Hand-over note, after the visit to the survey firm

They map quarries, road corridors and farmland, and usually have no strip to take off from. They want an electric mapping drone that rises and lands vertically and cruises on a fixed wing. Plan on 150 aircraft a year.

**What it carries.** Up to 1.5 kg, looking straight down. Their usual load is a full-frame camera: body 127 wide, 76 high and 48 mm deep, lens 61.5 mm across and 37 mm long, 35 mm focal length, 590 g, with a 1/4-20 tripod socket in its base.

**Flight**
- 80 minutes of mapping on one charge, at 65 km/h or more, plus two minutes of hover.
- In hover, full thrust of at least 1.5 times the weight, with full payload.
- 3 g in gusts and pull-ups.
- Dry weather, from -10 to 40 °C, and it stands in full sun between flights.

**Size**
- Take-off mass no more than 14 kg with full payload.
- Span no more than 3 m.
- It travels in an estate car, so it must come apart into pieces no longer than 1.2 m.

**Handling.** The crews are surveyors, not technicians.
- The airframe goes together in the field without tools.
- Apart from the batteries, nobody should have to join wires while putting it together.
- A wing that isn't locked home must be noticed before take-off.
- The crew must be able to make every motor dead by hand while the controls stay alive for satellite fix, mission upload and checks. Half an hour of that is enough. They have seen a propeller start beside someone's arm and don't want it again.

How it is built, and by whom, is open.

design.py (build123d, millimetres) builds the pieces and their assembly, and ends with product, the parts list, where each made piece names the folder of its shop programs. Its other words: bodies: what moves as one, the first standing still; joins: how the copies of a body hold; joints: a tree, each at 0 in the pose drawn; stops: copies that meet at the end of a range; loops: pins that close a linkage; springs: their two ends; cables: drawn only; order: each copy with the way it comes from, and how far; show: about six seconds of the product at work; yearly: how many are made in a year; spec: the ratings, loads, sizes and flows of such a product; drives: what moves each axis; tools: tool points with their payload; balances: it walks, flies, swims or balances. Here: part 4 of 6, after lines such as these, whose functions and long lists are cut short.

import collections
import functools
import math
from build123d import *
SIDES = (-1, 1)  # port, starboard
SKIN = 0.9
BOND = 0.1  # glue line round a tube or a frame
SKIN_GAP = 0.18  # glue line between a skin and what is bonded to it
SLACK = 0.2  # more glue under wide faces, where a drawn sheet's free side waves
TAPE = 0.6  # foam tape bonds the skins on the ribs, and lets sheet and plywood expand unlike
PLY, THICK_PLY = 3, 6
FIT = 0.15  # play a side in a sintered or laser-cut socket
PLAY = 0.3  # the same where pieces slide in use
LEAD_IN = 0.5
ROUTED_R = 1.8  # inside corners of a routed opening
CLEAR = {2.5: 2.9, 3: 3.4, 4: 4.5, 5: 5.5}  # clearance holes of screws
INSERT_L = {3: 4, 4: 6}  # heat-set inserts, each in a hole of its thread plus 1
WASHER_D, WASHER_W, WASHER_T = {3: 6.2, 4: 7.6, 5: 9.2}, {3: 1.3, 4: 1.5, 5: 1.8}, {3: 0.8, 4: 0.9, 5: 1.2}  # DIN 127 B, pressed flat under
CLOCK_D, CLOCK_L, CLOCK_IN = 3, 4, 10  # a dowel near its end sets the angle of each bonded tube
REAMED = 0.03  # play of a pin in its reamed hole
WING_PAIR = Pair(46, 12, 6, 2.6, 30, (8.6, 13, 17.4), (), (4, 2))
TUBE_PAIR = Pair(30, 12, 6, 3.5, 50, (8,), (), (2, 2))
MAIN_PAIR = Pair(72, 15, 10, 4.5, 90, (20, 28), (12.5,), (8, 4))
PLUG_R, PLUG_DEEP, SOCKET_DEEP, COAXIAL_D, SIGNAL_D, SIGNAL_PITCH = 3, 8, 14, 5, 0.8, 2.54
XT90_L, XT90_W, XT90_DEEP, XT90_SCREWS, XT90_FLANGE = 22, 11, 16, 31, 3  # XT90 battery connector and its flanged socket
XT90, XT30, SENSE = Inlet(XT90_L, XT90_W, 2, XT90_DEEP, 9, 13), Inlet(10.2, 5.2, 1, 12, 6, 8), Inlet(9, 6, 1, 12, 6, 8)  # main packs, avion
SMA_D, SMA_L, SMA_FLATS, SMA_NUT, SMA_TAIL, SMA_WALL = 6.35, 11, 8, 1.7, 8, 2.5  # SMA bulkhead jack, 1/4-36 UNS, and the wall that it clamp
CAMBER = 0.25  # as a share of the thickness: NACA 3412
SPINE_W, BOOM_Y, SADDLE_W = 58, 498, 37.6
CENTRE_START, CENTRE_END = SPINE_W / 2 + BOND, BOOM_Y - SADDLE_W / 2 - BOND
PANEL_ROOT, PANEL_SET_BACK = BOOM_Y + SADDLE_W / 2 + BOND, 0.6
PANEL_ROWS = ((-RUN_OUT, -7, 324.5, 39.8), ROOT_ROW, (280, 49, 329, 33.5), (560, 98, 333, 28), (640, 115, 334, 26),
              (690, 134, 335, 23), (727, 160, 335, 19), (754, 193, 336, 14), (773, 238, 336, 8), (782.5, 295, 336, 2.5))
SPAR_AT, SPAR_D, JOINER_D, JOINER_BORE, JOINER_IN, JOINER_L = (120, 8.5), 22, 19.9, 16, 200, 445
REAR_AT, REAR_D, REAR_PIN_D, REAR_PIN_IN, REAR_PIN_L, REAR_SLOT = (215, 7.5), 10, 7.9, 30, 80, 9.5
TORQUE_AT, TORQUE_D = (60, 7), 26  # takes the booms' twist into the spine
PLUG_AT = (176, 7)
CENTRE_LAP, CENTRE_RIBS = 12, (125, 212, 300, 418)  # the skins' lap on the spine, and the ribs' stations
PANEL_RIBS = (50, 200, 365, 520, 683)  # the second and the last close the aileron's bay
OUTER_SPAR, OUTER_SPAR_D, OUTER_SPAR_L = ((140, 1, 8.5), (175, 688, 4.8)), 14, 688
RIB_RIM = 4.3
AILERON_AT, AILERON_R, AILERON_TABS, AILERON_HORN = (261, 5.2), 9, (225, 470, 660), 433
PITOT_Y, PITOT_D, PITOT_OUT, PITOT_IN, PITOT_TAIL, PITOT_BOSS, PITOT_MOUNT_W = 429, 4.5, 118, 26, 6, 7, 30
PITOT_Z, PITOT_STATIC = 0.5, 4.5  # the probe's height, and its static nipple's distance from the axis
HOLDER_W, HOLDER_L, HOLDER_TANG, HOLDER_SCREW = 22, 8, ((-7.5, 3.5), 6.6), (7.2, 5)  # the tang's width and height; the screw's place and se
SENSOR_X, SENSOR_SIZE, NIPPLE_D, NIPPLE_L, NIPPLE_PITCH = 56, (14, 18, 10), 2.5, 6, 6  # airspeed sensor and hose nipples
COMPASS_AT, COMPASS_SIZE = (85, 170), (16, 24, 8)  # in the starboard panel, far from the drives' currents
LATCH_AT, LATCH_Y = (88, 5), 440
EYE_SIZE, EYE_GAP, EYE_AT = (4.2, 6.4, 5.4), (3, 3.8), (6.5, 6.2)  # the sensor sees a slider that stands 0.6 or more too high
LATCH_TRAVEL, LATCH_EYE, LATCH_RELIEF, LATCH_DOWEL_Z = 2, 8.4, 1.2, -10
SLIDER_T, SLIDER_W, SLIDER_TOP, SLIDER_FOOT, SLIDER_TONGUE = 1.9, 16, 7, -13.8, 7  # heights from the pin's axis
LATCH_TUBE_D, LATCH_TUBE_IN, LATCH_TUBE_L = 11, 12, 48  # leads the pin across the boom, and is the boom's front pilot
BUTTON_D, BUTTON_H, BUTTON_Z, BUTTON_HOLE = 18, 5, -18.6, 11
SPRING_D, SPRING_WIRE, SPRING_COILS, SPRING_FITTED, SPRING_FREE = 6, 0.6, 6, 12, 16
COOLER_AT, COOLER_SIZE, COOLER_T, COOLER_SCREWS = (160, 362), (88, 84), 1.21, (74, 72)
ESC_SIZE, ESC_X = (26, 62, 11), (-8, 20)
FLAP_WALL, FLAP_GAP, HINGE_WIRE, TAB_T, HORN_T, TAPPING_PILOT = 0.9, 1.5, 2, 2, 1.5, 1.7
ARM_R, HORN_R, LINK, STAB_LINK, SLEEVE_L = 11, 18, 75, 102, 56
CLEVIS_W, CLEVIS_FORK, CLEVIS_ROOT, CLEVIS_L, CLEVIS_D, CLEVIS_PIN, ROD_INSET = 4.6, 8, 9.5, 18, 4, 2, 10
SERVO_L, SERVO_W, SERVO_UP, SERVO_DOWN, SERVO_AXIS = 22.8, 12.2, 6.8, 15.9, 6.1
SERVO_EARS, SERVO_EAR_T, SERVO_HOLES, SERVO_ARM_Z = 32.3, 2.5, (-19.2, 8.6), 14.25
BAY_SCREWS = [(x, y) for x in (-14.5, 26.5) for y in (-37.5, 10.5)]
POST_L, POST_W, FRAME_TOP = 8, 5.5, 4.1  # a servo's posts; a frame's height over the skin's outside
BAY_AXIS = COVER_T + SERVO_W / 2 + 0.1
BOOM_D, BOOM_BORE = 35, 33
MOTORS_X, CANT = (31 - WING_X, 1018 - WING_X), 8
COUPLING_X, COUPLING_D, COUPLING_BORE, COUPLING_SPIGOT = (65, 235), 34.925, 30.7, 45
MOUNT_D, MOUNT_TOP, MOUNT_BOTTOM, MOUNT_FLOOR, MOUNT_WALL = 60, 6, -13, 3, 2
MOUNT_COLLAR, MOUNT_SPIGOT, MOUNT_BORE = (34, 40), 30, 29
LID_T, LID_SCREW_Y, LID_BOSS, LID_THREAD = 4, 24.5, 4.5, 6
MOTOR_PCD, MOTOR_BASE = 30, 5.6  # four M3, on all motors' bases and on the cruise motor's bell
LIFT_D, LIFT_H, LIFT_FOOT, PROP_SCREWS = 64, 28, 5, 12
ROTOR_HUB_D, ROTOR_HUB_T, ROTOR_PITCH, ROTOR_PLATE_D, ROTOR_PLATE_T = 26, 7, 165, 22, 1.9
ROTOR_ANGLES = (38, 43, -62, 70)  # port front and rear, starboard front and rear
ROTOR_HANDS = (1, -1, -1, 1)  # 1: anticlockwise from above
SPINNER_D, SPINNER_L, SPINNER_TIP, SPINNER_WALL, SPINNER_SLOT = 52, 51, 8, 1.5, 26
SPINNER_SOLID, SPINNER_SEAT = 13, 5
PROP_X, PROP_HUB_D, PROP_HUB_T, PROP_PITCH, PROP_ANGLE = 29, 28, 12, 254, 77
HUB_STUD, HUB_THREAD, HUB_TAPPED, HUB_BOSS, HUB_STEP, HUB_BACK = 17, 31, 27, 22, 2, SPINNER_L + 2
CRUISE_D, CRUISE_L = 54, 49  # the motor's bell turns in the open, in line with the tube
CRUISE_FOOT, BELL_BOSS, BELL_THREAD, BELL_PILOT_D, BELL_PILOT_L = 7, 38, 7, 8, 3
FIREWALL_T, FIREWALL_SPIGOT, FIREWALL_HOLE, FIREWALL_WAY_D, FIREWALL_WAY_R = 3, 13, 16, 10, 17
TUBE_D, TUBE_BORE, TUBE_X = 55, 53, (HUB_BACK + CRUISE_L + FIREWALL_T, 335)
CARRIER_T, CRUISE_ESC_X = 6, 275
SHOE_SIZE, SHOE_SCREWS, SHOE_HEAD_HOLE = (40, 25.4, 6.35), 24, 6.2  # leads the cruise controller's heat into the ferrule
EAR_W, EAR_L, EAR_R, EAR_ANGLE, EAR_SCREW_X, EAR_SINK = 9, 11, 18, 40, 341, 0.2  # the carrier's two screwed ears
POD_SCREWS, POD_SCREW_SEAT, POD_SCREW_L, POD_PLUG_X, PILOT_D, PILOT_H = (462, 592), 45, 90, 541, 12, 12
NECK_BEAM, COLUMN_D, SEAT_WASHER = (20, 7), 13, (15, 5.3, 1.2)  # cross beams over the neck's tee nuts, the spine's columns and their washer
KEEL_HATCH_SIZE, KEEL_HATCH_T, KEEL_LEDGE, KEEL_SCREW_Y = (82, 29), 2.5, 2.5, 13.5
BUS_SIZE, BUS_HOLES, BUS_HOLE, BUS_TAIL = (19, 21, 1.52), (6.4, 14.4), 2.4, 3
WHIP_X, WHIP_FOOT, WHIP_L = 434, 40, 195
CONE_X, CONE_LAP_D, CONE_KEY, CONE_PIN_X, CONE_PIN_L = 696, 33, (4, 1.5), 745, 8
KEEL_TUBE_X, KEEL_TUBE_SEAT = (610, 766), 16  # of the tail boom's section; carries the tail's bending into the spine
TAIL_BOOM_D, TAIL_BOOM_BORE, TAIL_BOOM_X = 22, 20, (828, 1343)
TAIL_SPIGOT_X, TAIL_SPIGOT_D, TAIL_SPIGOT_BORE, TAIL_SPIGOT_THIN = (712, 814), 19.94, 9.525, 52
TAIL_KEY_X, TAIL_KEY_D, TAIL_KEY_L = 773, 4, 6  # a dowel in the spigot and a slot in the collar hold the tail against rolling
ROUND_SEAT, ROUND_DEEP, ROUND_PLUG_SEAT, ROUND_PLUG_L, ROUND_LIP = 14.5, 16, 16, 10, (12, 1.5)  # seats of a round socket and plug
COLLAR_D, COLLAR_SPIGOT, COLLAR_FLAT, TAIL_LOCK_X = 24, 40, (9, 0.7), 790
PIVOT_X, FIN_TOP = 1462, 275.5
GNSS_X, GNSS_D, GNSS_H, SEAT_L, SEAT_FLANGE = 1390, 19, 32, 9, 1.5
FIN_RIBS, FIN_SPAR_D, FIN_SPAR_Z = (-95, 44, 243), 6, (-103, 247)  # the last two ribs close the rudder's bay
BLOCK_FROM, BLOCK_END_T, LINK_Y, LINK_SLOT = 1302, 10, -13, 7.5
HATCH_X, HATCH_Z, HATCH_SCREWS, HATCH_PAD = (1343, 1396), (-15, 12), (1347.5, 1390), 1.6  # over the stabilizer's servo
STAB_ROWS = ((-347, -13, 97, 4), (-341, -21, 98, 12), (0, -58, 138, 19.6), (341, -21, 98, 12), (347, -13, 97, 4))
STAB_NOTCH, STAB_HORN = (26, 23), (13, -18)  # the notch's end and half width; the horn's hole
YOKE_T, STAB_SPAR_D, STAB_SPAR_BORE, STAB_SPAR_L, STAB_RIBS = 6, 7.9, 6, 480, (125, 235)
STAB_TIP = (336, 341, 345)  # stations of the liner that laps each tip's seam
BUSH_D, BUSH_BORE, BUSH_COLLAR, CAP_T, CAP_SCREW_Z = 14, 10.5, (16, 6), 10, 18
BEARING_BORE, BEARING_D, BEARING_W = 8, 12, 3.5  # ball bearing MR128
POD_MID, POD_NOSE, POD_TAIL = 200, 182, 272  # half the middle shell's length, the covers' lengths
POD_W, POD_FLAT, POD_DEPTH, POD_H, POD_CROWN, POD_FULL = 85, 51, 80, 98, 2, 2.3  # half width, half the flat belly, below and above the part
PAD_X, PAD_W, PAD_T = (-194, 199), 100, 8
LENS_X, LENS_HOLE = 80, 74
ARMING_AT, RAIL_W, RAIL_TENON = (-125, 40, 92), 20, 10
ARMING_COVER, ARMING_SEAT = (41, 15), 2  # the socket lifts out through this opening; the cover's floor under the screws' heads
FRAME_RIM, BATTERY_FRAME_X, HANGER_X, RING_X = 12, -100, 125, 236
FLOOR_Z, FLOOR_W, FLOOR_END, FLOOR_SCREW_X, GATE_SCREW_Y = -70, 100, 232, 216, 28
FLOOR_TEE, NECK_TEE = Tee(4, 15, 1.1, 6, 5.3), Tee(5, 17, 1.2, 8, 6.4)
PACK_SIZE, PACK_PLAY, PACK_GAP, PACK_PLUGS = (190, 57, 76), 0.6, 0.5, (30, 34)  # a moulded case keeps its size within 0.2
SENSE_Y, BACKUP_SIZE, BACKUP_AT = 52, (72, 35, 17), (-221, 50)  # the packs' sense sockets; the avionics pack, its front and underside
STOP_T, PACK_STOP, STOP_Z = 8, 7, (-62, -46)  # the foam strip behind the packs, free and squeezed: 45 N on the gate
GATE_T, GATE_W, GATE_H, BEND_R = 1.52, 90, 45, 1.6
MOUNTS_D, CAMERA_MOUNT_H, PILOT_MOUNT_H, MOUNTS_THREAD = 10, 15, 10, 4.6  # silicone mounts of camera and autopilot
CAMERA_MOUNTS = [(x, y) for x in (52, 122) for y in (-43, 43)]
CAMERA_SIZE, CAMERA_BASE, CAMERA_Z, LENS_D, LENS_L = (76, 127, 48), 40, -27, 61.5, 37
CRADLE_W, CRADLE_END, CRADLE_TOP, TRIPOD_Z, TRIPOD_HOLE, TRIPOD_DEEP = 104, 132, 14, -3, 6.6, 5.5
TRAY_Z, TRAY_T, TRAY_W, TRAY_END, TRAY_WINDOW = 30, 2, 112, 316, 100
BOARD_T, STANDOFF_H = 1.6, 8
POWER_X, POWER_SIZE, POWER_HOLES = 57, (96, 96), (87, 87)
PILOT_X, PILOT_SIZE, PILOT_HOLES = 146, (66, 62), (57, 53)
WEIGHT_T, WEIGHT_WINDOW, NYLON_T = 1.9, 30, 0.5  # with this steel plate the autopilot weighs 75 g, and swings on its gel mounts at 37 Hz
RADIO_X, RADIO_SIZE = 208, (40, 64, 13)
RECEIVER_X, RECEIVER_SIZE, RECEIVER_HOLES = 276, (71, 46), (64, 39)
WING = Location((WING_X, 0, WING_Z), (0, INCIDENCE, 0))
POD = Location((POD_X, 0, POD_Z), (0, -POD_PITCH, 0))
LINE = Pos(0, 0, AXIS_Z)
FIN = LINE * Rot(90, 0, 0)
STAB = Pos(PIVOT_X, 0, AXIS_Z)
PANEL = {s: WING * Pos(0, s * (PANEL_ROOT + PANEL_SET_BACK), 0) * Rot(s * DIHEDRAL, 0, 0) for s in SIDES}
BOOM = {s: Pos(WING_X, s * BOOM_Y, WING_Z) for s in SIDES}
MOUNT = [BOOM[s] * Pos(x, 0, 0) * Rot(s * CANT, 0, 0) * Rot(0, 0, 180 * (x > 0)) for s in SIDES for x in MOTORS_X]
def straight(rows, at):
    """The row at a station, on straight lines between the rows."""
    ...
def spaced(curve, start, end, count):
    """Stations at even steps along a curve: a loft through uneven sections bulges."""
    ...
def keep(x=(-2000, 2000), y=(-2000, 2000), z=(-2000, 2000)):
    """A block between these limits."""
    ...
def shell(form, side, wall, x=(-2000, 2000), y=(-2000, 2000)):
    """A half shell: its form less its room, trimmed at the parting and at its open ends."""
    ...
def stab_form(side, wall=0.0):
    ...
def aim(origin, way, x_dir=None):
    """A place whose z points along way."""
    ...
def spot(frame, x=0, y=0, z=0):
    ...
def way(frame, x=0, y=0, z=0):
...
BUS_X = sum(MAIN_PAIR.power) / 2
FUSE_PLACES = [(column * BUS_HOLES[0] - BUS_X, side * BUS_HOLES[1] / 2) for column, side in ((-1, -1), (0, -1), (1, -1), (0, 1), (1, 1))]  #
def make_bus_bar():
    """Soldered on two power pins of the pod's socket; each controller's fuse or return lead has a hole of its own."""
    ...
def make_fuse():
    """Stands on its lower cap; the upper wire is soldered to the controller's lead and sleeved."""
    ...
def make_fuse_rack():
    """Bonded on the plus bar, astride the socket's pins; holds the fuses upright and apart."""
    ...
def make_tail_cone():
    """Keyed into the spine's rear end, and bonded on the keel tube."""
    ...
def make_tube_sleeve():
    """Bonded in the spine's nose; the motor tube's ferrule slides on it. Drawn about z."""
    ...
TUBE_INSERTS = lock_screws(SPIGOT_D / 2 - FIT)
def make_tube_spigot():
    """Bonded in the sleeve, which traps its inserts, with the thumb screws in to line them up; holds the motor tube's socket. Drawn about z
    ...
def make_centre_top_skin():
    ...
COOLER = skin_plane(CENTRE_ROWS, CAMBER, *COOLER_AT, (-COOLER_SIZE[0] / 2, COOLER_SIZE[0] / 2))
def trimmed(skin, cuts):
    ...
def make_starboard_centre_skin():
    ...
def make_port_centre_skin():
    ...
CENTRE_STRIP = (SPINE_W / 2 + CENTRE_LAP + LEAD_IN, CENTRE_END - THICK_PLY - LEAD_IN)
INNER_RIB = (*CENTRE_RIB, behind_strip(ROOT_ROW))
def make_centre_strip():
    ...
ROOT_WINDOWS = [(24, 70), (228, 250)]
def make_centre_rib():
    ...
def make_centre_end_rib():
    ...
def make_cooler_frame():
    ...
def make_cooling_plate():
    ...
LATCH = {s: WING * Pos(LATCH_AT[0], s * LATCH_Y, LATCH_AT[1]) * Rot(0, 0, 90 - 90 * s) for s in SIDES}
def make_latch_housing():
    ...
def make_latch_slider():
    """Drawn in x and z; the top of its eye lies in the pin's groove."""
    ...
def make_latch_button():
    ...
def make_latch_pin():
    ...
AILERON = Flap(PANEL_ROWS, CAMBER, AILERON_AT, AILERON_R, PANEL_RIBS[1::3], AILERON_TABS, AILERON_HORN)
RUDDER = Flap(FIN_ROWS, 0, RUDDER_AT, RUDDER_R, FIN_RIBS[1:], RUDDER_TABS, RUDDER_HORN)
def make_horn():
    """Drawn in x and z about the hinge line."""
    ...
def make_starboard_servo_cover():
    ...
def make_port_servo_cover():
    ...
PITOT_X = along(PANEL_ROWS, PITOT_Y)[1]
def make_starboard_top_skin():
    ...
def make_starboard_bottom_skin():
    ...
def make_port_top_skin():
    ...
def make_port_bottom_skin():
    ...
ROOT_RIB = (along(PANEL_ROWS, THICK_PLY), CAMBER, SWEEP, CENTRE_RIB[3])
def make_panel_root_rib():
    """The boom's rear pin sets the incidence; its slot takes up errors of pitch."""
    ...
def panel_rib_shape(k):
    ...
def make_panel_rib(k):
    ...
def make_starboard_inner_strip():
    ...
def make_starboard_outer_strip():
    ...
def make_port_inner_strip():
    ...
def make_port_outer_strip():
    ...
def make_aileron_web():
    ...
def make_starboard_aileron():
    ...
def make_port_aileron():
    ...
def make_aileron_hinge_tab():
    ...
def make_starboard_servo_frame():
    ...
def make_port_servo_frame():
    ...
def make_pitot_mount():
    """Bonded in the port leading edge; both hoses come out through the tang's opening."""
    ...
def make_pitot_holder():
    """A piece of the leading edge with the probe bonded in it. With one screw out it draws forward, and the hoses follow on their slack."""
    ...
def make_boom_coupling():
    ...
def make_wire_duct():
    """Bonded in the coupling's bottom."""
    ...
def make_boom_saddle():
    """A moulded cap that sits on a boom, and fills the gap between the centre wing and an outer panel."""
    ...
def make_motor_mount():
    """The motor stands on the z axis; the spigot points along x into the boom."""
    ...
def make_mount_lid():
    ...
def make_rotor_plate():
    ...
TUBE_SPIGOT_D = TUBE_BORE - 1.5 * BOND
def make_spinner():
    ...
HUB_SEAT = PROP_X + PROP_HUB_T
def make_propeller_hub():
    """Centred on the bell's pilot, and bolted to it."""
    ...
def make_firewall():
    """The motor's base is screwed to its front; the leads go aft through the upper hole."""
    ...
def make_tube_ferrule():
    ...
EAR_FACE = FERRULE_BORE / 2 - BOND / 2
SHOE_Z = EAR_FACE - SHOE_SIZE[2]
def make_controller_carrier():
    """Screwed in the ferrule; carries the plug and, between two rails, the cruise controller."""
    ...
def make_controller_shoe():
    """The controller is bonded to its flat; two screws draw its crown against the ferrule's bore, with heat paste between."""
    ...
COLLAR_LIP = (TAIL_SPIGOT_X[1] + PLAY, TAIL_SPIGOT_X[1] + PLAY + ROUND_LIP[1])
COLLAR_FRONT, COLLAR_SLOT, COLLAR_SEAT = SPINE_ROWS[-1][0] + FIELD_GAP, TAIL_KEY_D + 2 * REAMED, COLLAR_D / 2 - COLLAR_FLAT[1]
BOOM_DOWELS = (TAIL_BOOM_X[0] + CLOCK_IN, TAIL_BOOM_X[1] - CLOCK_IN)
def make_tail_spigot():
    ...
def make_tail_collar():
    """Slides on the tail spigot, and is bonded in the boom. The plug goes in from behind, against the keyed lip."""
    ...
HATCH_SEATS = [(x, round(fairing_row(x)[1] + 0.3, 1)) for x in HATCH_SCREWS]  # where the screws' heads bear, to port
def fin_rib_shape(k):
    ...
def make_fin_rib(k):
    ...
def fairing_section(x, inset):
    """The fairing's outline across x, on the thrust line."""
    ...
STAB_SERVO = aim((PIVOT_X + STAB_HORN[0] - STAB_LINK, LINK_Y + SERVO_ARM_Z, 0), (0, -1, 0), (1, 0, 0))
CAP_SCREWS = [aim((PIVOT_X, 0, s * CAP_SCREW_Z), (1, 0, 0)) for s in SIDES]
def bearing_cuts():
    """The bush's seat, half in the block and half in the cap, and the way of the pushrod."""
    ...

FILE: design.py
def make_tail_block():
    """Bonded on the boom's end inside the fairing: holds the fin's spar, the stabilizer's servo and its bush."""
    inset, socket, web = SKIN + SKIN_GAP, TAIL_BOOM_X[1], STAB_SERVO.position.Y
    with BuildPart() as block:
        add([Solid.make_loft([fairing_section(x, inset) for x in span], ruled=True) for span in
             ((BLOCK_FROM, BLOCK_FROM + 3), (socket - 1, socket + 2), (PIVOT_X - BLOCK_END_T, PIVOT_X - BOND))])
        add([rod((BLOCK_FROM + 1, 0, 0), (socket, 0, 0), TAIL_BOOM_D + 4), keep((socket + 1, PIVOT_X - BLOCK_END_T + 1), (web, web + 3.5), (-19, 19)),
             *[keep((socket + 1, PIVOT_X - BLOCK_END_T + 1), (-7, 7), (s * 16.5, s * 19.5)) for s in SIDES], rod((GNSS_X, 0, -23), (GNSS_X, 0, 23), FIN_SPAR_D + 3.6),
             *[STAB_SERVO * rod((x, 0, 0), (x, 0, -POST_L), POST_W) for x in SERVO_HOLES],
             *[keep((x - 3.2, x + 3), (HATCH_PAD - out, root), (-3, 3)) for (x, out), root in zip(HATCH_SEATS, (-10, -2))]])
        add([rod((BLOCK_FROM - 1, 0, 0), (socket, 0, 0), TAIL_BOOM_D + 2 * BOND), rod((socket - 1, 0, 0), (socket + 5, 0, 0), 16),
             rod((GNSS_X, 0, -30), (GNSS_X, 0, 30), FIN_SPAR_D + 2 * BOND), *bearing_cuts(), *[insert_hole(p * Pos(0, 0, -BOND), 3, 3) for p in CAP_SCREWS],
             STAB_SERVO * keep((SERVO_AXIS - SERVO_L - FIT, SERVO_AXIS + FIT), (-SERVO_W / 2 - FIT, SERVO_W / 2 + FIT), (-20, 5)),
             STAB_SERVO * keep((SERVO_AXIS - SERVO_L - 6, SERVO_AXIS + 5), (-SERVO_W / 2, SERVO_W / 2), (0, 12)),
             *[STAB_SERVO * rod((x, 0, 1), (x, 0, -POST_L), TAPPING_PILOT) for x in SERVO_HOLES],
             *[rod((x, -out, 0), (x, 8 - out, 0), TAPPING_PILOT) for x, out in HATCH_SEATS], rod((GNSS_X - 18, -3, 10), (GNSS_X - 18, -3, 25), 7),
             *[spanwise((PIVOT_X - d, 0), 18, 10) for d in (26, 52)], upright(BOOM_DOWELS[1], TAIL_BOOM_D / 2 + 2, CLOCK_D + 2 * BOND)], mode=Mode.SUBTRACT)
    return block.part


def make_tail_cap():
    with BuildPart() as cap:
        add(Solid.make_loft([Pos(d, 0, 0) * fairing_section(PIVOT_X, inset) for d, inset in ((BOND, 0), (CAP_T / 2, 1), (CAP_T, 4))]))
        add([*bearing_cuts(), *[rod(p.position, spot(p, z=CAP_T + 1), CLEAR[3]) for p in CAP_SCREWS]], mode=Mode.SUBTRACT)
    return cap.part


BUSH_HALF = STAB_NOTCH[1] - PLAY

def bush_profile():
    half, collar, r, bore, seat = BUSH_HALF, BUSH_COLLAR[1] / 2, BUSH_D / 2, BUSH_BORE / 2, BEARING_D / 2 + 0.02
    return [(seat, -half), (r, -half), (r, -collar), (BUSH_COLLAR[0] / 2, -collar), (BUSH_COLLAR[0] / 2, collar), (r, collar), (r, half), (seat, half),
            (seat, half - BEARING_W), (bore, half - BEARING_W), (bore, BEARING_W - half), (seat, BEARING_W - half)]


def make_stabilizer_bush():
    """Holds a ball bearing in each end."""
    return turned(bush_profile())


def stab_notch():
    return panel_of((STAB_ROWS[2][1] - 10, STAB_NOTCH[0]), (-STAB_NOTCH[1], STAB_NOTCH[1]), ROUTED_R)


def make_stabilizer_skin():
    return trimmed(shell(stab_form, 1, SKIN), [stab_notch()])


STAB_SWEEP = (STAB_ROWS[3][1] - STAB_ROWS[2][1]) / STAB_ROWS[3][0]


def make_stabilizer_yoke():
    """Lines the notch round the fin, and holds the horn in a slot."""
    notch, half = STAB_NOTCH
    with BuildPart() as yoke:
        add(Solid.make_loft([across(1, y, 0) * block_section(straight(STAB_ROWS, y), 0, STAB_SWEEP, notch + YOKE_T).outer_wire()
                             for y in (-half - YOKE_T, 0, half + YOKE_T)], ruled=True))
        add([keep((-100, notch), (-half, half)), spanwise((0, 0), STAB_SPAR_D + 2 * BOND, 40)], mode=Mode.SUBTRACT)
        add(keep((notch - 6, notch + 1), (LINK_Y - 3, LINK_Y + 3), (-7, -1)))
        add(keep((notch - 7, notch + YOKE_T - 1), (LINK_Y - HORN_T / 2 - BOND, LINK_Y + HORN_T / 2 + BOND), (-12, 2 + BOND)), mode=Mode.SUBTRACT)
    return yoke.part


def make_stabilizer_horn():
    """Drawn in x and z about the pivot."""
    notch, (x, z), heel = STAB_NOTCH[0], STAB_HORN, STAB_NOTCH[0] + YOKE_T - 1 - BOND
    with BuildPart() as horn:
        with BuildSketch():
            Polygon((x - 2.2, z + 2), (x + 1.2, z - 2.7), (notch - 0.5, -10), (notch - 0.5, -7), (heel, -7), (heel, 2), (notch - 1, 2), align=None)
            with Locations(STAB_HORN):
                Circle(3)
                Circle((CLEVIS_PIN + REAMED) / 2, mode=Mode.SUBTRACT)
        extrude(amount=HORN_T)
    return horn.part


def stab_rib_shape(k):
    row = straight(STAB_ROWS, STAB_RIBS[k] + PLY)
    return row, 0, STAB_SWEEP, row[2] - 20, behind_strip(row)


def make_stabilizer_strip():
    """Drawn to starboard; turned over, it serves to port."""
    return tail_strip(STAB_ROWS, spaced(lambda v: (v,), STAB_NOTCH[1] + YOKE_T + LEAD_IN, STAB_TIP[0] - LEAD_IN, 4), straight, SLACK)


def make_stabilizer_tip():
    return tip_liner(STAB_ROWS, STAB_TIP, straight)


def make_stabilizer_rib(k):
    with BuildPart() as rib:
        with BuildSketch():
            add(rib_section(*stab_rib_shape(k)))
            Circle(STAB_SPAR_D / 2 + BOND, mode=Mode.SUBTRACT)
        extrude(amount=PLY)
    return rib.part


# Places

class Linkage:
    """Places of a servo, its arm, and the pushrod that reaches the hole in a horn."""

    def __init__(self, servo, turn, horn):
        self.servo, self.horn, self.axis = servo, horn, way(servo, z=1)
        self.arm = servo * Pos(0, 0, SERVO_ARM_Z) * Rot(0, 0, turn)
        self.tip = spot(self.arm, ARM_R)
        self.clevises = [aim(self.tip, self.axis, horn - self.tip), aim(horn, self.axis, self.tip - horn)]
        self.rod = aim(spot(self.clevises[0], ROD_INSET), self.tip - horn)


def along_y(frame, at, y, side):
    """Place of a tube or a connector that points from the station y toward that side."""
    return frame * aim((at[0], y, at[1]), (0, side, 0), (1, 0, 0))


def sunk(frame, x, r):
    """Place of a dowel that stands in the top of a wall of radius r round the frame's x axis."""
    return frame * Pos(x, 0, r - BOND) * DOWN


def mirrored(point, side):
    return Vector(point[0], side * point[1], point[2])


DOWN = Rot(180, 0, 0)
FLAPS = [(PANEL[-1], AILERON, -1), (PANEL[1], AILERON, 1), (FIN, RUDDER, 1)]
HINGES = [frame * flap.hinge for frame, flap, _ in FLAPS]
BAYS = [frame * Pos(0, (s - 1) * flap.horn, 0) * flap.bay for frame, flap, s in FLAPS]
LINKS = [Linkage(bay * aim((0, -s * SERVO_ARM_Z, BAY_AXIS), (0, s, 0), (-1, 0, 0)), -90 * s, spot(hinge, 0, s * flap.horn, -HORN_R))
         for (_, flap, s), bay, hinge in zip(FLAPS, BAYS, HINGES)]
LINKS.append(Linkage(LINE * STAB_SERVO, -90, spot(STAB, STAB_HORN[0], LINK_Y, STAB_HORN[1])))
WIRE_L = [flap.span[1] - flap.span[0] - 2 * FLAP_GAP for _, flap, _ in FLAPS]
COOLERS = {s: WING * Pos(0, (s - 1) * COOLER_AT[1], 0) * COOLER for s in SIDES}
MOTORS = [mount * Pos(0, 0, MOUNT_TOP) for mount in MOUNT]
BELLS = [motor * Rot(0, 0, turn) for motor, turn in zip(MOTORS, ROTOR_ANGLES)]
THRUST = LINE * station(0)
SPIN = THRUST * Rot(0, 0, PROP_ANGLE)
ON_FIREWALL = Pos(0, 0, TUBE_X[0] - FIREWALL_T) * DOWN
BOOM_TUBES = ((MOTORS_X[0] + MOUNT_COLLAR[1], COUPLING_X[0]), (COUPLING_X[1], MOTORS_X[1] - MOUNT_COLLAR[1]))
BOOM_LENGTHS = [end - start for start, end in BOOM_TUBES]
JACKS = [LINE * Pos(WHIP_X, 0, WHIP_FOOT), LINE * Pos(GNSS_X, 0, FIN_TOP + SEAT_FLANGE)]
KEEL = LINE * POD_PLUG
OUTER_SPARS = {s: PANEL[s] * aim(mirrored(OUTER_SPAR[0], s), mirrored(OUTER_SPAR[1], s) - mirrored(OUTER_SPAR[0], s)) for s in SIDES}
PITOT = PANEL[-1] * station(PITOT_X) * Pos(-PITOT_Y, PITOT_Z, 0)
SILL = skin_plane(PANEL_ROWS, CAMBER, SENSOR_X, THICK_PLY, [x - SENSOR_X for x in ROOT_WINDOWS[0]])
SENSOR = PANEL[-1] * Pos(0, -THICK_PLY - SENSOR_SIZE[1] / 2 - LEAD_IN, SKIN + TAPE + RIB_RIM) * SILL  # in the port root rib's window, open when the panel is off
COMPASS = PANEL[1] * skin_plane(PANEL_ROWS, CAMBER, *COMPASS_AT, (-COMPASS_SIZE[0] / 2, COMPASS_SIZE[0] / 2)) * Pos(0, 0, SKIN + SKIN_GAP + TAPE)
PACK_SOCKETS = {kind: [POD * aim((-POD_MID - THICK_PLY / 2, y, PACK_PLUGS[1]), (-1, 0, 0), (0, 1, 0)) for inlet, y in PACK_INLETS if inlet == kind] for kind in (XT90, SENSE, XT30)}
ARMING = POD * Pos(*ARMING_AT)
CAMERA_SOCKET = POD * CAMERA_DOCK
BOARD_Z, WEIGHT_Z = TRAY_TOP + STANDOFF_H, TRAY_TOP + PILOT_MOUNT_H
PILOT_Z = WEIGHT_Z + WEIGHT_T + NYLON_T
PILOT_MOUNTS = grid(PILOT_X, PILOT_HOLES)

if __name__ == "__main__":
    hinge_pin, dowel = make_clevis_pin(), make_dowel(CLOCK_D, CLOCK_L)
    insert, washer = {d: make_insert(d) for d in INSERT_L}, {d: make_spring_washer(d) for d in WASHER_T}
    m3x5, m3x6, tapping_screw = make_screw("button", 3, 5), make_screw("button", 3, 6), make_screw("pan", 2.2, 6.5)
    servo_screw, thumb_m4x10 = make_screw("pan", 2.2, 9.5), make_thumb_screw(4, 10, 16, 3.5)
    plug, socket, main_plug, controller = make_plug(WING_PAIR), make_socket(WING_PAIR), make_plug(MAIN_PAIR), make_case(ESC_SIZE)
    camera_mount, pilot_mount = make_rubber_mount(CAMERA_MOUNT_H), make_rubber_mount(PILOT_MOUNT_H)
    centre_strip, waist_strip_, nose_cover_strip, tail_cover_strip = make_centre_strip(), make_waist_strip(), make_nose_cover_strip(), make_tail_cover_strip()
    centre_rib, end_rib, top_skin, root_rib_ = make_centre_rib(), make_centre_end_rib(), make_centre_top_skin(), make_panel_root_rib()
    cooler_frame, cooling_plate, web, tab, horn = make_cooler_frame(), make_cooling_plate(), make_aileron_web(), make_aileron_hinge_tab(), make_horn()
    housing, slider, button, latch_pin = make_latch_housing(), make_latch_slider(), make_latch_button(), make_latch_pin()
    coupling, saddle, mount, lid, rotor_plate = make_boom_coupling(), make_boom_saddle(), make_motor_mount(), make_mount_lid(), make_rotor_plate()
    lift_base, lift_windings, lift_bell = make_motor_base(LIFT_D, LIFT_H), make_motor_windings(LIFT_D, LIFT_H, LIFT_FOOT), make_lift_bell()
    rotors, panel_ribs = {s: make_rotor(s) for s in SIDES}, [make_panel_rib(k) for k in range(len(PANEL_RIBS))]
    servo, servo_arm, clevis, lock_nut = make_servo(), make_servo_arm(), make_clevis(), make_hexagon(4, 2, 1.6)
    stabilizer_skin, stabilizer_ribs = make_stabilizer_skin(), [make_stabilizer_rib(k) for k in range(len(STAB_RIBS))]
    centre_tape, end_tape, root_tape = make_tape(INNER_RIB), make_tape(CENTRE_RIB, THICK_PLY), make_tape(ROOT_RIB, THICK_PLY)
    panel_tapes, stabilizer_tapes = [make_tape(panel_rib_shape(k)) for k in range(len(PANEL_RIBS))], [make_tape(stab_rib_shape(k)) for k in range(len(STAB_RIBS))]
    assembly = Compound(children=[
        LINE * make_spine(),  # Spine-1
        along_y(WING, SPAR_AT, -CENTRE_END, 1) * make_tube(SPAR_D, SPAR_D - 2, 2 * CENTRE_END),  # Main spar-1
        along_y(WING, REAR_AT, -CENTRE_END, 1) * make_tube(REAR_D, REAR_D - 2, 2 * CENTRE_END),  # Rear spar-1
        along_y(WING, TORQUE_AT, -CENTRE_END, 1) * make_tube(TORQUE_D, TORQUE_D - 2, 2 * CENTRE_END),  # Torque tube-1
        *[WING * across(s, y, PLY) * centre_rib for s in SIDES for y in CENTRE_RIBS],  # Centre rib
        *[WING * across(s, CENTRE_END - THICK_PLY, THICK_PLY) * end_rib for s in SIDES],  # Centre end rib
        *[WING * across(s, y, PLY) * centre_tape for s in SIDES for y in CENTRE_RIBS],  # Centre rib tape
        *[WING * across(s, CENTRE_END - THICK_PLY, THICK_PLY) * end_tape for s in SIDES],  # Centre end rib tape
        *[WING * Pos(0, y, 0) * centre_strip for y in (-sum(CENTRE_STRIP), 0)],  # Centre strip
        *[WING * Pos(0, y, 0) * top_skin for y in (-CENTRE_START - CENTRE_END, 0)],  # Centre top skin
        WING * make_port_centre_skin(),  # Port centre skin-1
        WING * make_starboard_centre_skin(),  # Starboard centre skin-1
        *[LATCH[s] * housing for s in SIDES],  # Latch housing
        *[LATCH[s] * across(1, -SLIDER_T / 2, SLIDER_T) * slider for s in SIDES],  # Latch slider
        *[LATCH[s] * Pos(0, 0, SLIDER_TOP) * make_tube(SPRING_D, SPRING_D - 2 * SPRING_WIRE, SPRING_FITTED) for s in SIDES],  # Latch spring
        *[along_y(LATCH[s], (0, LATCH_DOWEL_Z), -6, 1) * make_tube(2, 0, 12) for s in SIDES],  # Latch dowel
        *[LATCH[s] * Pos(EYE_AT[0], 0, EYE_AT[1]) * make_latch_sensor() for s in SIDES],  # Latch sensor
        *[LATCH[s] * Pos(0, 0, BUTTON_Z) * button for s in SIDES],  # Latch button
        *[COOLERS[s] * cooler_frame for s in SIDES],  # Cooler frame
        *[COOLERS[s] * cooling_plate for s in SIDES],  # Cooling plate
        *[COOLERS[s] * Pos(x, y, COOLER_T) * DOWN * insert[3] for s in SIDES for x, y in grid(0, COOLER_SCREWS)],  # Cooler insert
        *[COOLERS[s] * Pos(x, y, 0) * DOWN * m3x5 for s in SIDES for x, y in grid(0, COOLER_SCREWS)],  # Cooler screw
        *[COOLERS[s] * Pos(x, 0, COOLER_T) * controller for s in SIDES for x in ESC_X],  # Rotor controller
        *[along_y(WING, PLUG_AT, s * CENTRE_END, -s) * socket for s in SIDES],  # Wing socket
        KEEL * make_keel_hatch(),  # Keel hatch-1
        *[KEEL * Pos(x, y, KEEL_HATCH_T) * DOWN * insert[3] for x, y in KEEL_SCREWS],  # Keel insert
        *[KEEL * Pos(x, y, 0) * DOWN * make_screw("countersunk", 3, 6) for x, y in KEEL_SCREWS],  # Keel screw
        KEEL * make_socket(MAIN_PAIR, BUS_TAIL),  # Spine socket-1
        *[KEEL * Pos(s * BUS_X, 0, SOCKET_DEEP) * make_bus_bar() for s in SIDES],  # Bus bar
        KEEL * Pos(-BUS_X, 0, SOCKET_DEEP + BUS_SIZE[2]) * make_fuse_rack(),  # Fuse rack-1
        *[KEEL * Pos(x, y, SOCKET_DEEP + BUS_SIZE[2]) * make_fuse() for x, y in FUSE_PLACES],  # Branch fuse
        *[place * make_antenna_jack() for place in JACKS],  # Antenna jack
        *[place * make_hexagon(SMA_FLATS, SMA_D, SMA_NUT) for place in JACKS],  # Antenna nut
        JACKS[0] * make_whip(),  # Whip antenna-1
        THRUST * make_tube_sleeve(),  # Tube sleeve-1
        THRUST * make_tube_spigot(),  # Tube spigot-1
        *[THRUST * place * insert[4] for place in TUBE_INSERTS],  # Tube insert
        LINE * TUBE_SOCKET * make_socket(TUBE_PAIR),  # Tube socket-1
        LINE * station(KEEL_TUBE_X[0]) * make_drilled_tube(TAIL_BOOM_D, TAIL_BOOM_BORE, KEEL_TUBE_X[1] - KEEL_TUBE_X[0], [CONE_PIN_X - KEEL_TUBE_X[0]]),  # Keel tube-1
        LINE * make_tail_cone(),  # Tail cone-1
        THRUST * make_tail_spigot(),  # Tail spigot-1
        sunk(LINE, CONE_PIN_X, ROUND_SEAT / 2 + CONE_PIN_L) * make_dowel(CLOCK_D, CONE_PIN_L),  # Cone dowel-1
        sunk(LINE, TAIL_KEY_X, COLLAR_D / 2) * make_dowel(TAIL_KEY_D, TAIL_KEY_L),  # Tail key-1
        LINE * station(TAIL_SPIGOT_X[1]) * make_tail_socket(),  # Tail socket-1
        *[LINE * Pos(x, 0, POD_SCREW_SEAT) * make_tube(*SEAT_WASHER) for x in POD_SCREWS],  # Seat washer
        *[LINE * Pos(x, 0, POD_SCREW_SEAT + SEAT_WASHER[2]) * washer[5] for x in POD_SCREWS],  # Pod washer
        *[LINE * Pos(x, 0, POD_SCREW_SEAT + SEAT_WASHER[2] + WASHER_T[5]) * make_thumb_screw(5, POD_SCREW_L, 20, 4, 7.5) for x in POD_SCREWS],  # Pod screw

        POD * make_belly_shell(),  # Belly shell-1
        POD * make_deck_shell(),  # Deck shell-1
        *[place * waist_strip_ for place in (POD * DOWN, POD)],  # Waist strip
        POD * Pos(0, 0, -POD_DEPTH - PAD_T) * make_belly_pad(),  # Belly pad-1
        POD * station(-POD_MID - THICK_PLY / 2) * make_front_frame(),  # Front frame-1
        POD * station(BATTERY_FRAME_X) * make_battery_frame(),  # Battery frame-1
        POD * station(0) * make_bulkhead(),  # Bulkhead-1
        POD * station(HANGER_X) * make_hanger_frame(),  # Hanger frame-1
        POD * station(POD_MID - THICK_PLY / 2) * make_rear_frame(),  # Rear frame-1
        POD * Pos(0, 0, FLOOR_Z - PLY) * make_floor(),  # Floor-1
        *[POD * Pos(x, y, FLOOR_Z - 2 * PLY) * make_nut_pad() for x, y in (*GATE_SCREWS, SLED_SCREW)],  # Nut pad
        *[POD * Pos(x, y, FLOOR_Z - 2 * PLY) * DOWN * make_tee_nut(FLOOR_TEE) for x, y in (*GATE_SCREWS, SLED_SCREW)],  # Floor nut
        LINE * make_neck(),  # Neck-1
        *[LINE * place * make_tee_nut(NECK_TEE) for place in NECK_NUTS],  # Neck nut
        KEEL * main_plug,  # Neck plug-1
        POD * make_nose_lug(),  # Nose lug-1
        POD * make_port_tail_lug(),  # Port tail lug-1
        POD * make_starboard_tail_lug(),  # Starboard tail lug-1
        *[POD * place * UNDER_COVER * insert[4] for place in (NOSE_SCREW, *TAIL_SCREWS.values())],  # Lug insert
        *[POD * Pos(x, y, TRAY_Z) * insert[3] for x, y in TRAY_SCREWS],  # Tray insert
        POD * make_nose_cover_top(),  # Nose cover top-1
        POD * make_nose_cover_bottom(),  # Nose cover bottom-1
        POD * station(-RING_X - PLY) * make_nose_ring(),  # Nose ring-1
        *[place * nose_cover_strip for place in (POD * DOWN, POD)],  # Nose cover strip
        POD * make_cover_catch(),  # Cover catch-1
        POD * make_tail_cover_top(),  # Tail cover top-1
        POD * make_tail_cover_bottom(),  # Tail cover bottom-1
        POD * station(RING_X) * make_tail_ring(),  # Tail ring-1
        *[place * tail_cover_strip for place in (POD * DOWN, POD)],  # Tail cover strip
        *[POD * place * make_thumb_screw(4, 8, 16, 3.5) for place in (NOSE_SCREW, *TAIL_SCREWS.values())],  # Cover screw
        POD * station(-STOP_T) * make_battery_stop(),  # Battery stop-1
        *[POD * Pos(PACK_FRONT + PACK_SIZE[0] / 2, s * (PACK_SIZE[1] + PACK_GAP) / 2, FLOOR_Z) * make_battery_pack() for s in SIDES],  # Battery pack
        POD * Pos(GATE_X, 0, FLOOR_Z) * Rot(0, 0, 180) * make_battery_gate(),  # Battery gate-1
        *[POD * Pos(x, y, FLOOR_Z + GATE_T) * washer[4] for x, y in GATE_SCREWS],  # Gate washer
        *[POD * Pos(x, y, FLOOR_Z + GATE_T + WASHER_T[4]) * thumb_m4x10 for x, y in GATE_SCREWS],  # Gate screw
        *[place * make_inlet_socket(XT90) for place in PACK_SOCKETS[XT90]],  # Power socket
        *[place * make_inlet_plug(XT90) for place in PACK_SOCKETS[XT90]],  # Battery plug
        *[place * make_inlet_socket(SENSE) for place in PACK_SOCKETS[SENSE]],  # Sense socket
        *[place * make_inlet_plug(SENSE) for place in PACK_SOCKETS[SENSE]],  # Sense plug
        POD * make_pack_holder(),  # Pack holder-1
        POD * Pos(BACKUP_AT[0], 0, BACKUP_AT[1]) * make_avionics_pack(),  # Avionics pack-1
        PACK_SOCKETS[XT30][0] * make_inlet_socket(XT30),  # Avionics socket-1
        PACK_SOCKETS[XT30][0] * make_inlet_plug(XT30),  # Avionics plug-1
        POD * Pos(0, 0, RAIL_Z) * make_arming_rail(),  # Arming rail-1
        POD * Pos(*ARMING_AT[:2], RAIL_Z - PLY) * make_nut_keeper(),  # Nut keeper-1
        ARMING * make_arming_socket(),  # Arming socket-1
        POD * make_arming_cover(),  # Arming cover-1
        *[ARMING * Pos(s * XT90_SCREWS / 2, 0, XT90_FLANGE + ARMING_SEAT - XT90_DEEP) * make_screw("button", 3, 16) for s in SIDES],  # Arming screw
        *[ARMING * Pos(s * XT90_SCREWS / 2, 0, -XT90_DEEP - THICK_PLY) * DOWN * make_lock_nut(3) for s in SIDES],  # Arming nut
        ARMING * make_inlet_plug(XT90),  # Arming plug-1
        POD * Pos(0, 0, FLOOR_Z) * make_camera_sled(),  # Camera sled-1
        POD * Pos(*SLED_SCREW, FLOOR_Z + PLY) * washer[4],  # Sled washer-1
        POD * Pos(*SLED_SCREW, FLOOR_Z + PLY + WASHER_T[4]) * thumb_m4x10,  # Sled screw-1
        *[POD * Pos(x, y, FLOOR_Z + PLY) * camera_mount for x, y in CAMERA_MOUNTS],  # Camera mount
        *[POD * Pos(x, y, FLOOR_Z) * DOWN * make_screw("countersunk", 3, 6) for x, y in CAMERA_MOUNTS],  # Camera mount screw
        POD * Pos(CRADLE_X, 0, CRADLE_Z) * make_camera_cradle(),  # Camera cradle-1
        *[POD * Pos(x, y, CRADLE_Z + GATE_T) * m3x5 for x, y in CAMERA_MOUNTS],  # Cradle screw
        POD * Pos(LENS_X, 0, CAMERA_Z) * make_camera(),  # Camera-1
        POD * aim((CRADLE_X - GATE_T, 0, TRIPOD_Z), (-1, 0, 0)) * make_screw("button", 6.35, 6.35),  # Tripod screw-1
        POD * Pos(0, 0, TRAY_Z) * make_avionics_tray(),  # Avionics tray-1
        POD * make_plug_bracket(),  # Plug bracket-1
        POD * DOCK * main_plug,  # Tray plug-1
        POD * make_socket_bracket(),  # Socket bracket-1
        POD * DOCK * make_socket(MAIN_PAIR),  # Tray socket-1
        POD * make_camera_dock(),  # Camera dock-1
        CAMERA_SOCKET * make_tail_socket(),  # Camera socket-1
        POD * make_camera_post(),  # Camera post-1
        CAMERA_SOCKET * Pos(0, 0, PLAY) * make_tail_plug(),  # Camera plug-1

        *[POD * Pos(x, y, TRAY_TOP) * m3x6 for x, y in TRAY_SCREWS],  # Tray screw
        *[POD * Pos(x, y, TRAY_TOP) * make_standoff() for x, y in BOARD_HOLES],  # Standoff
        *[POD * Pos(x, y, TRAY_TOP) * pilot_mount for x, y in PILOT_MOUNTS],  # Autopilot mount
        *[POD * Pos(x, y, TRAY_Z) * DOWN * m3x6 for x, y in BOARD_HOLES + PILOT_MOUNTS],  # Standoff screw
        POD * Pos(POWER_X, 0, BOARD_Z) * make_power_board(),  # Power board-1
        POD * Pos(PILOT_X, 0, WEIGHT_Z) * make_autopilot_weight(),  # Autopilot weight-1
        *[POD * Pos(x, y, WEIGHT_Z + WEIGHT_T) * make_tube(7, 3.2, NYLON_T) for x, y in PILOT_MOUNTS],  # Autopilot washer
        POD * Pos(PILOT_X, 0, PILOT_Z) * make_autopilot_board(),  # Autopilot board-1
        *[POD * Pos(x, y, PILOT_Z + BOARD_T) * make_screw("button", 3, 8) for x, y in PILOT_MOUNTS],  # Autopilot screw
        POD * Pos(RECEIVER_X, 0, BOARD_Z) * make_receiver(),  # Satellite receiver-1
        *[POD * Pos(x, y, BOARD_Z + BOARD_T) * m3x5 for x, y in BOARD_HOLES],  # Board screw
        POD * Pos(RADIO_X, 0, TRAY_TOP) * make_case(RADIO_SIZE),  # Radio-1

        *[BOOM[s] * coupling for s in SIDES],  # Boom coupling
        *[BOOM[s] * saddle for s in SIDES],  # Boom saddle
        *[along_y(WING, PLUG_AT, s * BOOM_Y + t * SADDLE_W / 2, t) * plug for s in SIDES for t in (-s, s)],  # Boom plug
        *[BOOM[s] * make_wire_duct() for s in SIDES],  # Wire duct
        *[along_y(WING, REAR_AT, s * (CENTRE_END - REAR_PIN_IN), s) * make_tube(REAR_PIN_D, 0, REAR_PIN_L, 1) for s in SIDES],  # Rear pin
        *[along_y(WING, LATCH_AT, s * (CENTRE_END - LATCH_TUBE_IN), s) * make_tube(LATCH_TUBE_D, LATCH_TUBE_D - 2, LATCH_TUBE_L, LEAD_IN) for s in SIDES],  # Latch tube
        *[BOOM[s] * station(BOOM_TUBES[0][0]) * make_drilled_tube(BOOM_D, BOOM_BORE, BOOM_LENGTHS[0], (CLOCK_IN, BOOM_LENGTHS[0] - CLOCK_IN)) for s in SIDES],  # Front boom tube
        *[BOOM[s] * station(BOOM_TUBES[1][0]) * make_drilled_tube(BOOM_D, BOOM_BORE, BOOM_LENGTHS[1], (CLOCK_IN, BOOM_LENGTHS[1] - CLOCK_IN)) for s in SIDES],  # Rear boom tube
        *[sunk(BOOM[s], x, BOOM_D / 2) * dowel for s in SIDES for start, end in BOOM_TUBES for x in (start + CLOCK_IN, end - CLOCK_IN)],  # Boom dowel
        *[place * mount for place in MOUNT],  # Motor mount
        *[place * Pos(0, 0, MOUNT_BOTTOM) * lid for place in MOUNT],  # Mount lid
        *[place * Pos(0, s * LID_SCREW_Y, MOUNT_BOTTOM - 2) * DOWN * make_screw("cap", 2.5, 8) for place in MOUNT for s in SIDES],  # Lid screw
        *[place * lift_base for place in MOTORS],  # Lift motor base
        *[place * lift_windings for place in MOTORS],  # Lift motor windings
        *[place * lift_bell for place in BELLS],  # Lift motor bell
        *[place * Pos(x, y, -MOUNT_FLOOR) * DOWN * make_screw("cap", 3, 8) for place in MOTORS for x, y in circle_of_four(MOTOR_PCD / 2)],  # Lift motor screw
        *[place * Pos(0, 0, LIFT_H) * rotors[1] for place, hand in zip(BELLS, ROTOR_HANDS) if hand > 0],  # Anticlockwise rotor
        *[place * Pos(0, 0, LIFT_H) * rotors[-1] for place, hand in zip(BELLS, ROTOR_HANDS) if hand < 0],  # Clockwise rotor
        *[place * Pos(0, 0, LIFT_H + ROTOR_HUB_T) * rotor_plate for place in BELLS],  # Rotor plate
        *[place * Pos(s * PROP_SCREWS / 2, 0, LIFT_H + ROTOR_HUB_T + ROTOR_PLATE_T) * make_screw("cap", 3, 14) for place in BELLS for s in SIDES],  # Rotor screw

        PANEL[-1] * make_port_top_skin(),  # Port top skin-1
        PANEL[-1] * make_port_bottom_skin(),  # Port bottom skin-1
        PANEL[1] * make_starboard_top_skin(),  # Starboard top skin-1
        PANEL[1] * make_starboard_bottom_skin(),  # Starboard bottom skin-1
        PANEL[-1] * make_port_inner_strip(),  # Port inner strip-1
        PANEL[-1] * make_port_outer_strip(),  # Port outer strip-1
        PANEL[1] * make_starboard_inner_strip(),  # Starboard inner strip-1
        PANEL[1] * make_starboard_outer_strip(),  # Starboard outer strip-1
        *[PANEL[s] * across(s, 0, THICK_PLY) * root_rib_ for s in SIDES],  # Panel root rib
        *[PANEL[s] * across(s, PANEL_RIBS[0], PLY) * panel_ribs[0] for s in SIDES],  # Pin rib
        *[PANEL[s] * across(s, PANEL_RIBS[1], PLY) * panel_ribs[1] for s in SIDES],  # Joiner rib
        *[PANEL[s] * across(s, PANEL_RIBS[2], PLY) * panel_ribs[2] for s in SIDES],  # Inner bay rib
        *[PANEL[s] * across(s, PANEL_RIBS[3], PLY) * panel_ribs[3] for s in SIDES],  # Outer bay rib
        *[PANEL[s] * across(s, PANEL_RIBS[4], PLY) * panel_ribs[4] for s in SIDES],  # Tip rib
        *[PANEL[s] * across(s, 0, THICK_PLY) * root_tape for s in SIDES],  # Panel root rib tape
        *[PANEL[s] * across(s, PANEL_RIBS[0], PLY) * panel_tapes[0] for s in SIDES],  # Pin rib tape
        *[PANEL[s] * across(s, PANEL_RIBS[1], PLY) * panel_tapes[1] for s in SIDES],  # Joiner rib tape
        *[PANEL[s] * across(s, PANEL_RIBS[2], PLY) * panel_tapes[2] for s in SIDES],  # Inner bay rib tape
        *[PANEL[s] * across(s, PANEL_RIBS[3], PLY) * panel_tapes[3] for s in SIDES],  # Outer bay rib tape
        *[PANEL[s] * across(s, PANEL_RIBS[4], PLY) * panel_tapes[4] for s in SIDES],  # Tip rib tape
        *[OUTER_SPARS[s] * make_tube(OUTER_SPAR_D, OUTER_SPAR_D - 2, OUTER_SPAR_L) for s in SIDES],  # Outer spar
        *[along_y(WING, SPAR_AT, s * (CENTRE_END - JOINER_IN), s) * make_tube(JOINER_D, JOINER_BORE, JOINER_L, 1) for s in SIDES],  # Joiner
        *[along_y(LATCH[s], (0, 0), 0, 1) * latch_pin for s in SIDES],  # Latch pin
        *[along_y(WING, PLUG_AT, s * PANEL_ROOT, s) * socket for s in SIDES],  # Panel socket
        *[PANEL[s] * aim((AILERON.web - PLY * (s > 0), 0, 0), (s, 0, 0), (0, s, 0)) * web for s in SIDES],  # Aileron web
        *[hinge * across(s, y - TAB_T / 2, TAB_T) * tab for s, hinge in zip(SIDES, HINGES) for y in AILERON_TABS],  # Aileron hinge tab
        *[along_y(hinge, (0, 0), s * (AILERON.span[0] + FLAP_GAP), s) * make_tube(HINGE_WIRE, 0, WIRE_L[0]) for s, hinge in zip(SIDES, HINGES)],  # Aileron hinge wire
        HINGES[0] * make_port_aileron(),  # Port aileron-1
        HINGES[1] * make_starboard_aileron(),  # Starboard aileron-1
        BAYS[0] * make_port_servo_frame(),  # Port servo frame-1
        BAYS[1] * make_starboard_servo_frame(),  # Starboard servo frame-1
        BAYS[0] * make_port_servo_cover(),  # Port servo cover-1
        *[bay * make_starboard_servo_cover() for bay in BAYS[1:]],  # Starboard servo cover
        *[bay * Pos(x, s * y, 0) * DOWN * tapping_screw for (_, _, s), bay in zip(FLAPS, BAYS) for x, y in BAY_SCREWS],  # Servo cover screw
        *[hinge * across(s, flap.horn - HORN_T / 2, HORN_T) * horn for (_, flap, s), hinge in zip(FLAPS, HINGES)],  # Horn
        *[link.servo * servo for link in LINKS],  # Servo
        *[link.servo * Pos(x, 0, SERVO_EAR_T) * servo_screw for link in LINKS for x in SERVO_HOLES],  # Servo screw
        *[link.arm * servo_arm for link in LINKS],  # Servo arm
        *[place * clevis for link in LINKS for place in link.clevises],  # Clevis
        *[place * hinge_pin for link in LINKS for place in link.clevises],  # Clevis pin
        *[place * station(CLEVIS_L) * lock_nut for link in LINKS for place in link.clevises],  # Clevis nut
        *[link.rod * make_threaded_rod(LINK - 2 * ROD_INSET) for link in LINKS[:3]],  # Pushrod
        PANEL[-1] * make_pitot_mount(),  # Pitot mount-1
        PANEL[-1] * make_pitot_holder(),  # Pitot holder-1
        PITOT * Pos(-HOLDER_SCREW[0], 0, HOLDER_SCREW[1]) * DOWN * servo_screw,  # Pitot screw-1
        PITOT * make_pitot(),  # Pitot probe-1
        SENSOR * make_airspeed_sensor(),  # Airspeed sensor-1
        COMPASS * Pos(0, 0, -TAPE) * make_compass_tape(),  # Compass tape-1
        COMPASS * make_case(COMPASS_SIZE, 1.5),  # Compass-1

        LINE * station(TUBE_X[0]) * make_drilled_tube(TUBE_D, TUBE_BORE, TUBE_X[1] - TUBE_X[0], [p.position.Z - TUBE_X[0] for p in shoe_screws(0)], SHOE_HEAD_HOLE),  # Motor tube-1
        THRUST * make_firewall(),  # Firewall-1
        THRUST * make_tube_ferrule(),  # Tube ferrule-1
        LINE * TUBE_PLUG * make_controller_carrier(),  # Controller carrier-1
        *[THRUST * place * insert[3] for place in ear_screws(EAR_FACE - BOND)],  # Carrier insert
        *[THRUST * place * make_screw("countersunk", 3, 6) for place in ear_screws(TUBE_D / 2 - EAR_SINK)],  # Carrier screw
        LINE * TUBE_PLUG * make_plug(TUBE_PAIR),  # Tube plug-1
        LINE * Pos(CRUISE_ESC_X, 0, SHOE_Z) * DOWN * Rot(0, 0, 90) * controller,  # Cruise controller-1
        LINE * Pos(CRUISE_ESC_X, 0, SHOE_Z) * make_controller_shoe(),  # Controller shoe-1
        *[THRUST * place * m3x6 for place in shoe_screws(TUBE_SPIGOT_D / 2)],  # Shoe screw
        *[THRUST * place * washer[4] for place in lock_screws(TUBE_D / 2)],  # Tube washer
        *[THRUST * place * thumb_m4x10 for place in lock_screws(TUBE_D / 2 + WASHER_T[4])],  # Tube screw
        THRUST * ON_FIREWALL * make_motor_base(CRUISE_D, CRUISE_L - 2),  # Cruise motor base-1
        THRUST * ON_FIREWALL * make_motor_windings(CRUISE_D, CRUISE_L - 2, CRUISE_FOOT),  # Cruise motor windings-1
        SPIN * ON_FIREWALL * make_cruise_bell(),  # Cruise motor bell-1
        *[THRUST * Pos(x, y, TUBE_X[0]) * make_screw("cap", 3, 8) for x, y in circle_of_four(MOTOR_PCD / 2)],  # Cruise motor screw
        SPIN * make_propeller_hub(),  # Propeller hub-1
        *[SPIN * Pos(x, y, SPINNER_L - HUB_STEP) * DOWN * make_screw("cap", 3, 10) for x, y in circle_of_four(MOTOR_PCD / 2)],  # Hub screw
        SPIN * Pos(0, 0, HUB_SEAT) * DOWN * make_propeller(),  # Propeller-1
        SPIN * Pos(0, 0, PROP_X - 1.6) * make_tube(16, 8.4, 1.6),  # Propeller washer-1
        SPIN * Pos(0, 0, PROP_X - 1.6) * DOWN * make_lock_nut(8),  # Propeller nut-1
        SPIN * make_spinner(),  # Spinner-1
        SPIN * Pos(0, 0, SPINNER_SEAT) * DOWN * make_screw("cap", 3, 20),  # Spinner screw-1

        THRUST * make_tail_collar(),  # Tail collar-1
        LINE * station(TAIL_BOOM_X[0]) * make_drilled_tube(TAIL_BOOM_D, TAIL_BOOM_BORE, TAIL_BOOM_X[1] - TAIL_BOOM_X[0], [x - TAIL_BOOM_X[0] for x in BOOM_DOWELS]),  # Tail boom-1
        *[sunk(LINE, x, TAIL_BOOM_D / 2 + wall) * dowel for x, wall in zip(BOOM_DOWELS, (0, 2))],  # Tail dowel
        LINE * station(COLLAR_LIP[0]) * make_tail_plug(),  # Tail plug-1
        LINE * Pos(TAIL_LOCK_X, 0, COLLAR_SEAT) * washer[4],  # Tail washer-1
        LINE * Pos(TAIL_LOCK_X, 0, COLLAR_SEAT + WASHER_T[4]) * make_thumb_screw(4, 8, 12, 16, 6),  # Tail screw-1
        LINE * make_tail_block(),  # Tail block-1
        *[LINE * place * Pos(0, 0, -BOND) * insert[3] for place in CAP_SCREWS],  # Cap insert
        LINKS[3].rod * make_threaded_rod(STAB_LINK - 2 * ROD_INSET),  # Stabilizer pushrod-1
        LINKS[3].rod * Pos(0, 0, ROD_INSET - (STAB_LINK + SLEEVE_L) / 2) * make_tube(3, 2.1, SLEEVE_L),  # Pushrod sleeve-1
        LINE * Pos(GNSS_X, 0, FIN_SPAR_Z[0]) * make_tube(FIN_SPAR_D, FIN_SPAR_D - 2, FIN_SPAR_Z[1] - FIN_SPAR_Z[0]),  # Fin spar-1
        FIN * across(1, FIN_RIBS[0], PLY) * make_fin_rib(0),  # Fin foot rib-1
        FIN * across(1, FIN_RIBS[1], PLY) * make_fin_rib(1),  # Fin root rib-1
        FIN * across(1, FIN_RIBS[2], PLY) * make_fin_rib(2),  # Fin top rib-1
        FIN * across(1, FIN_RIBS[0], PLY) * make_tape(fin_rib_shape(0)),  # Fin foot rib tape-1
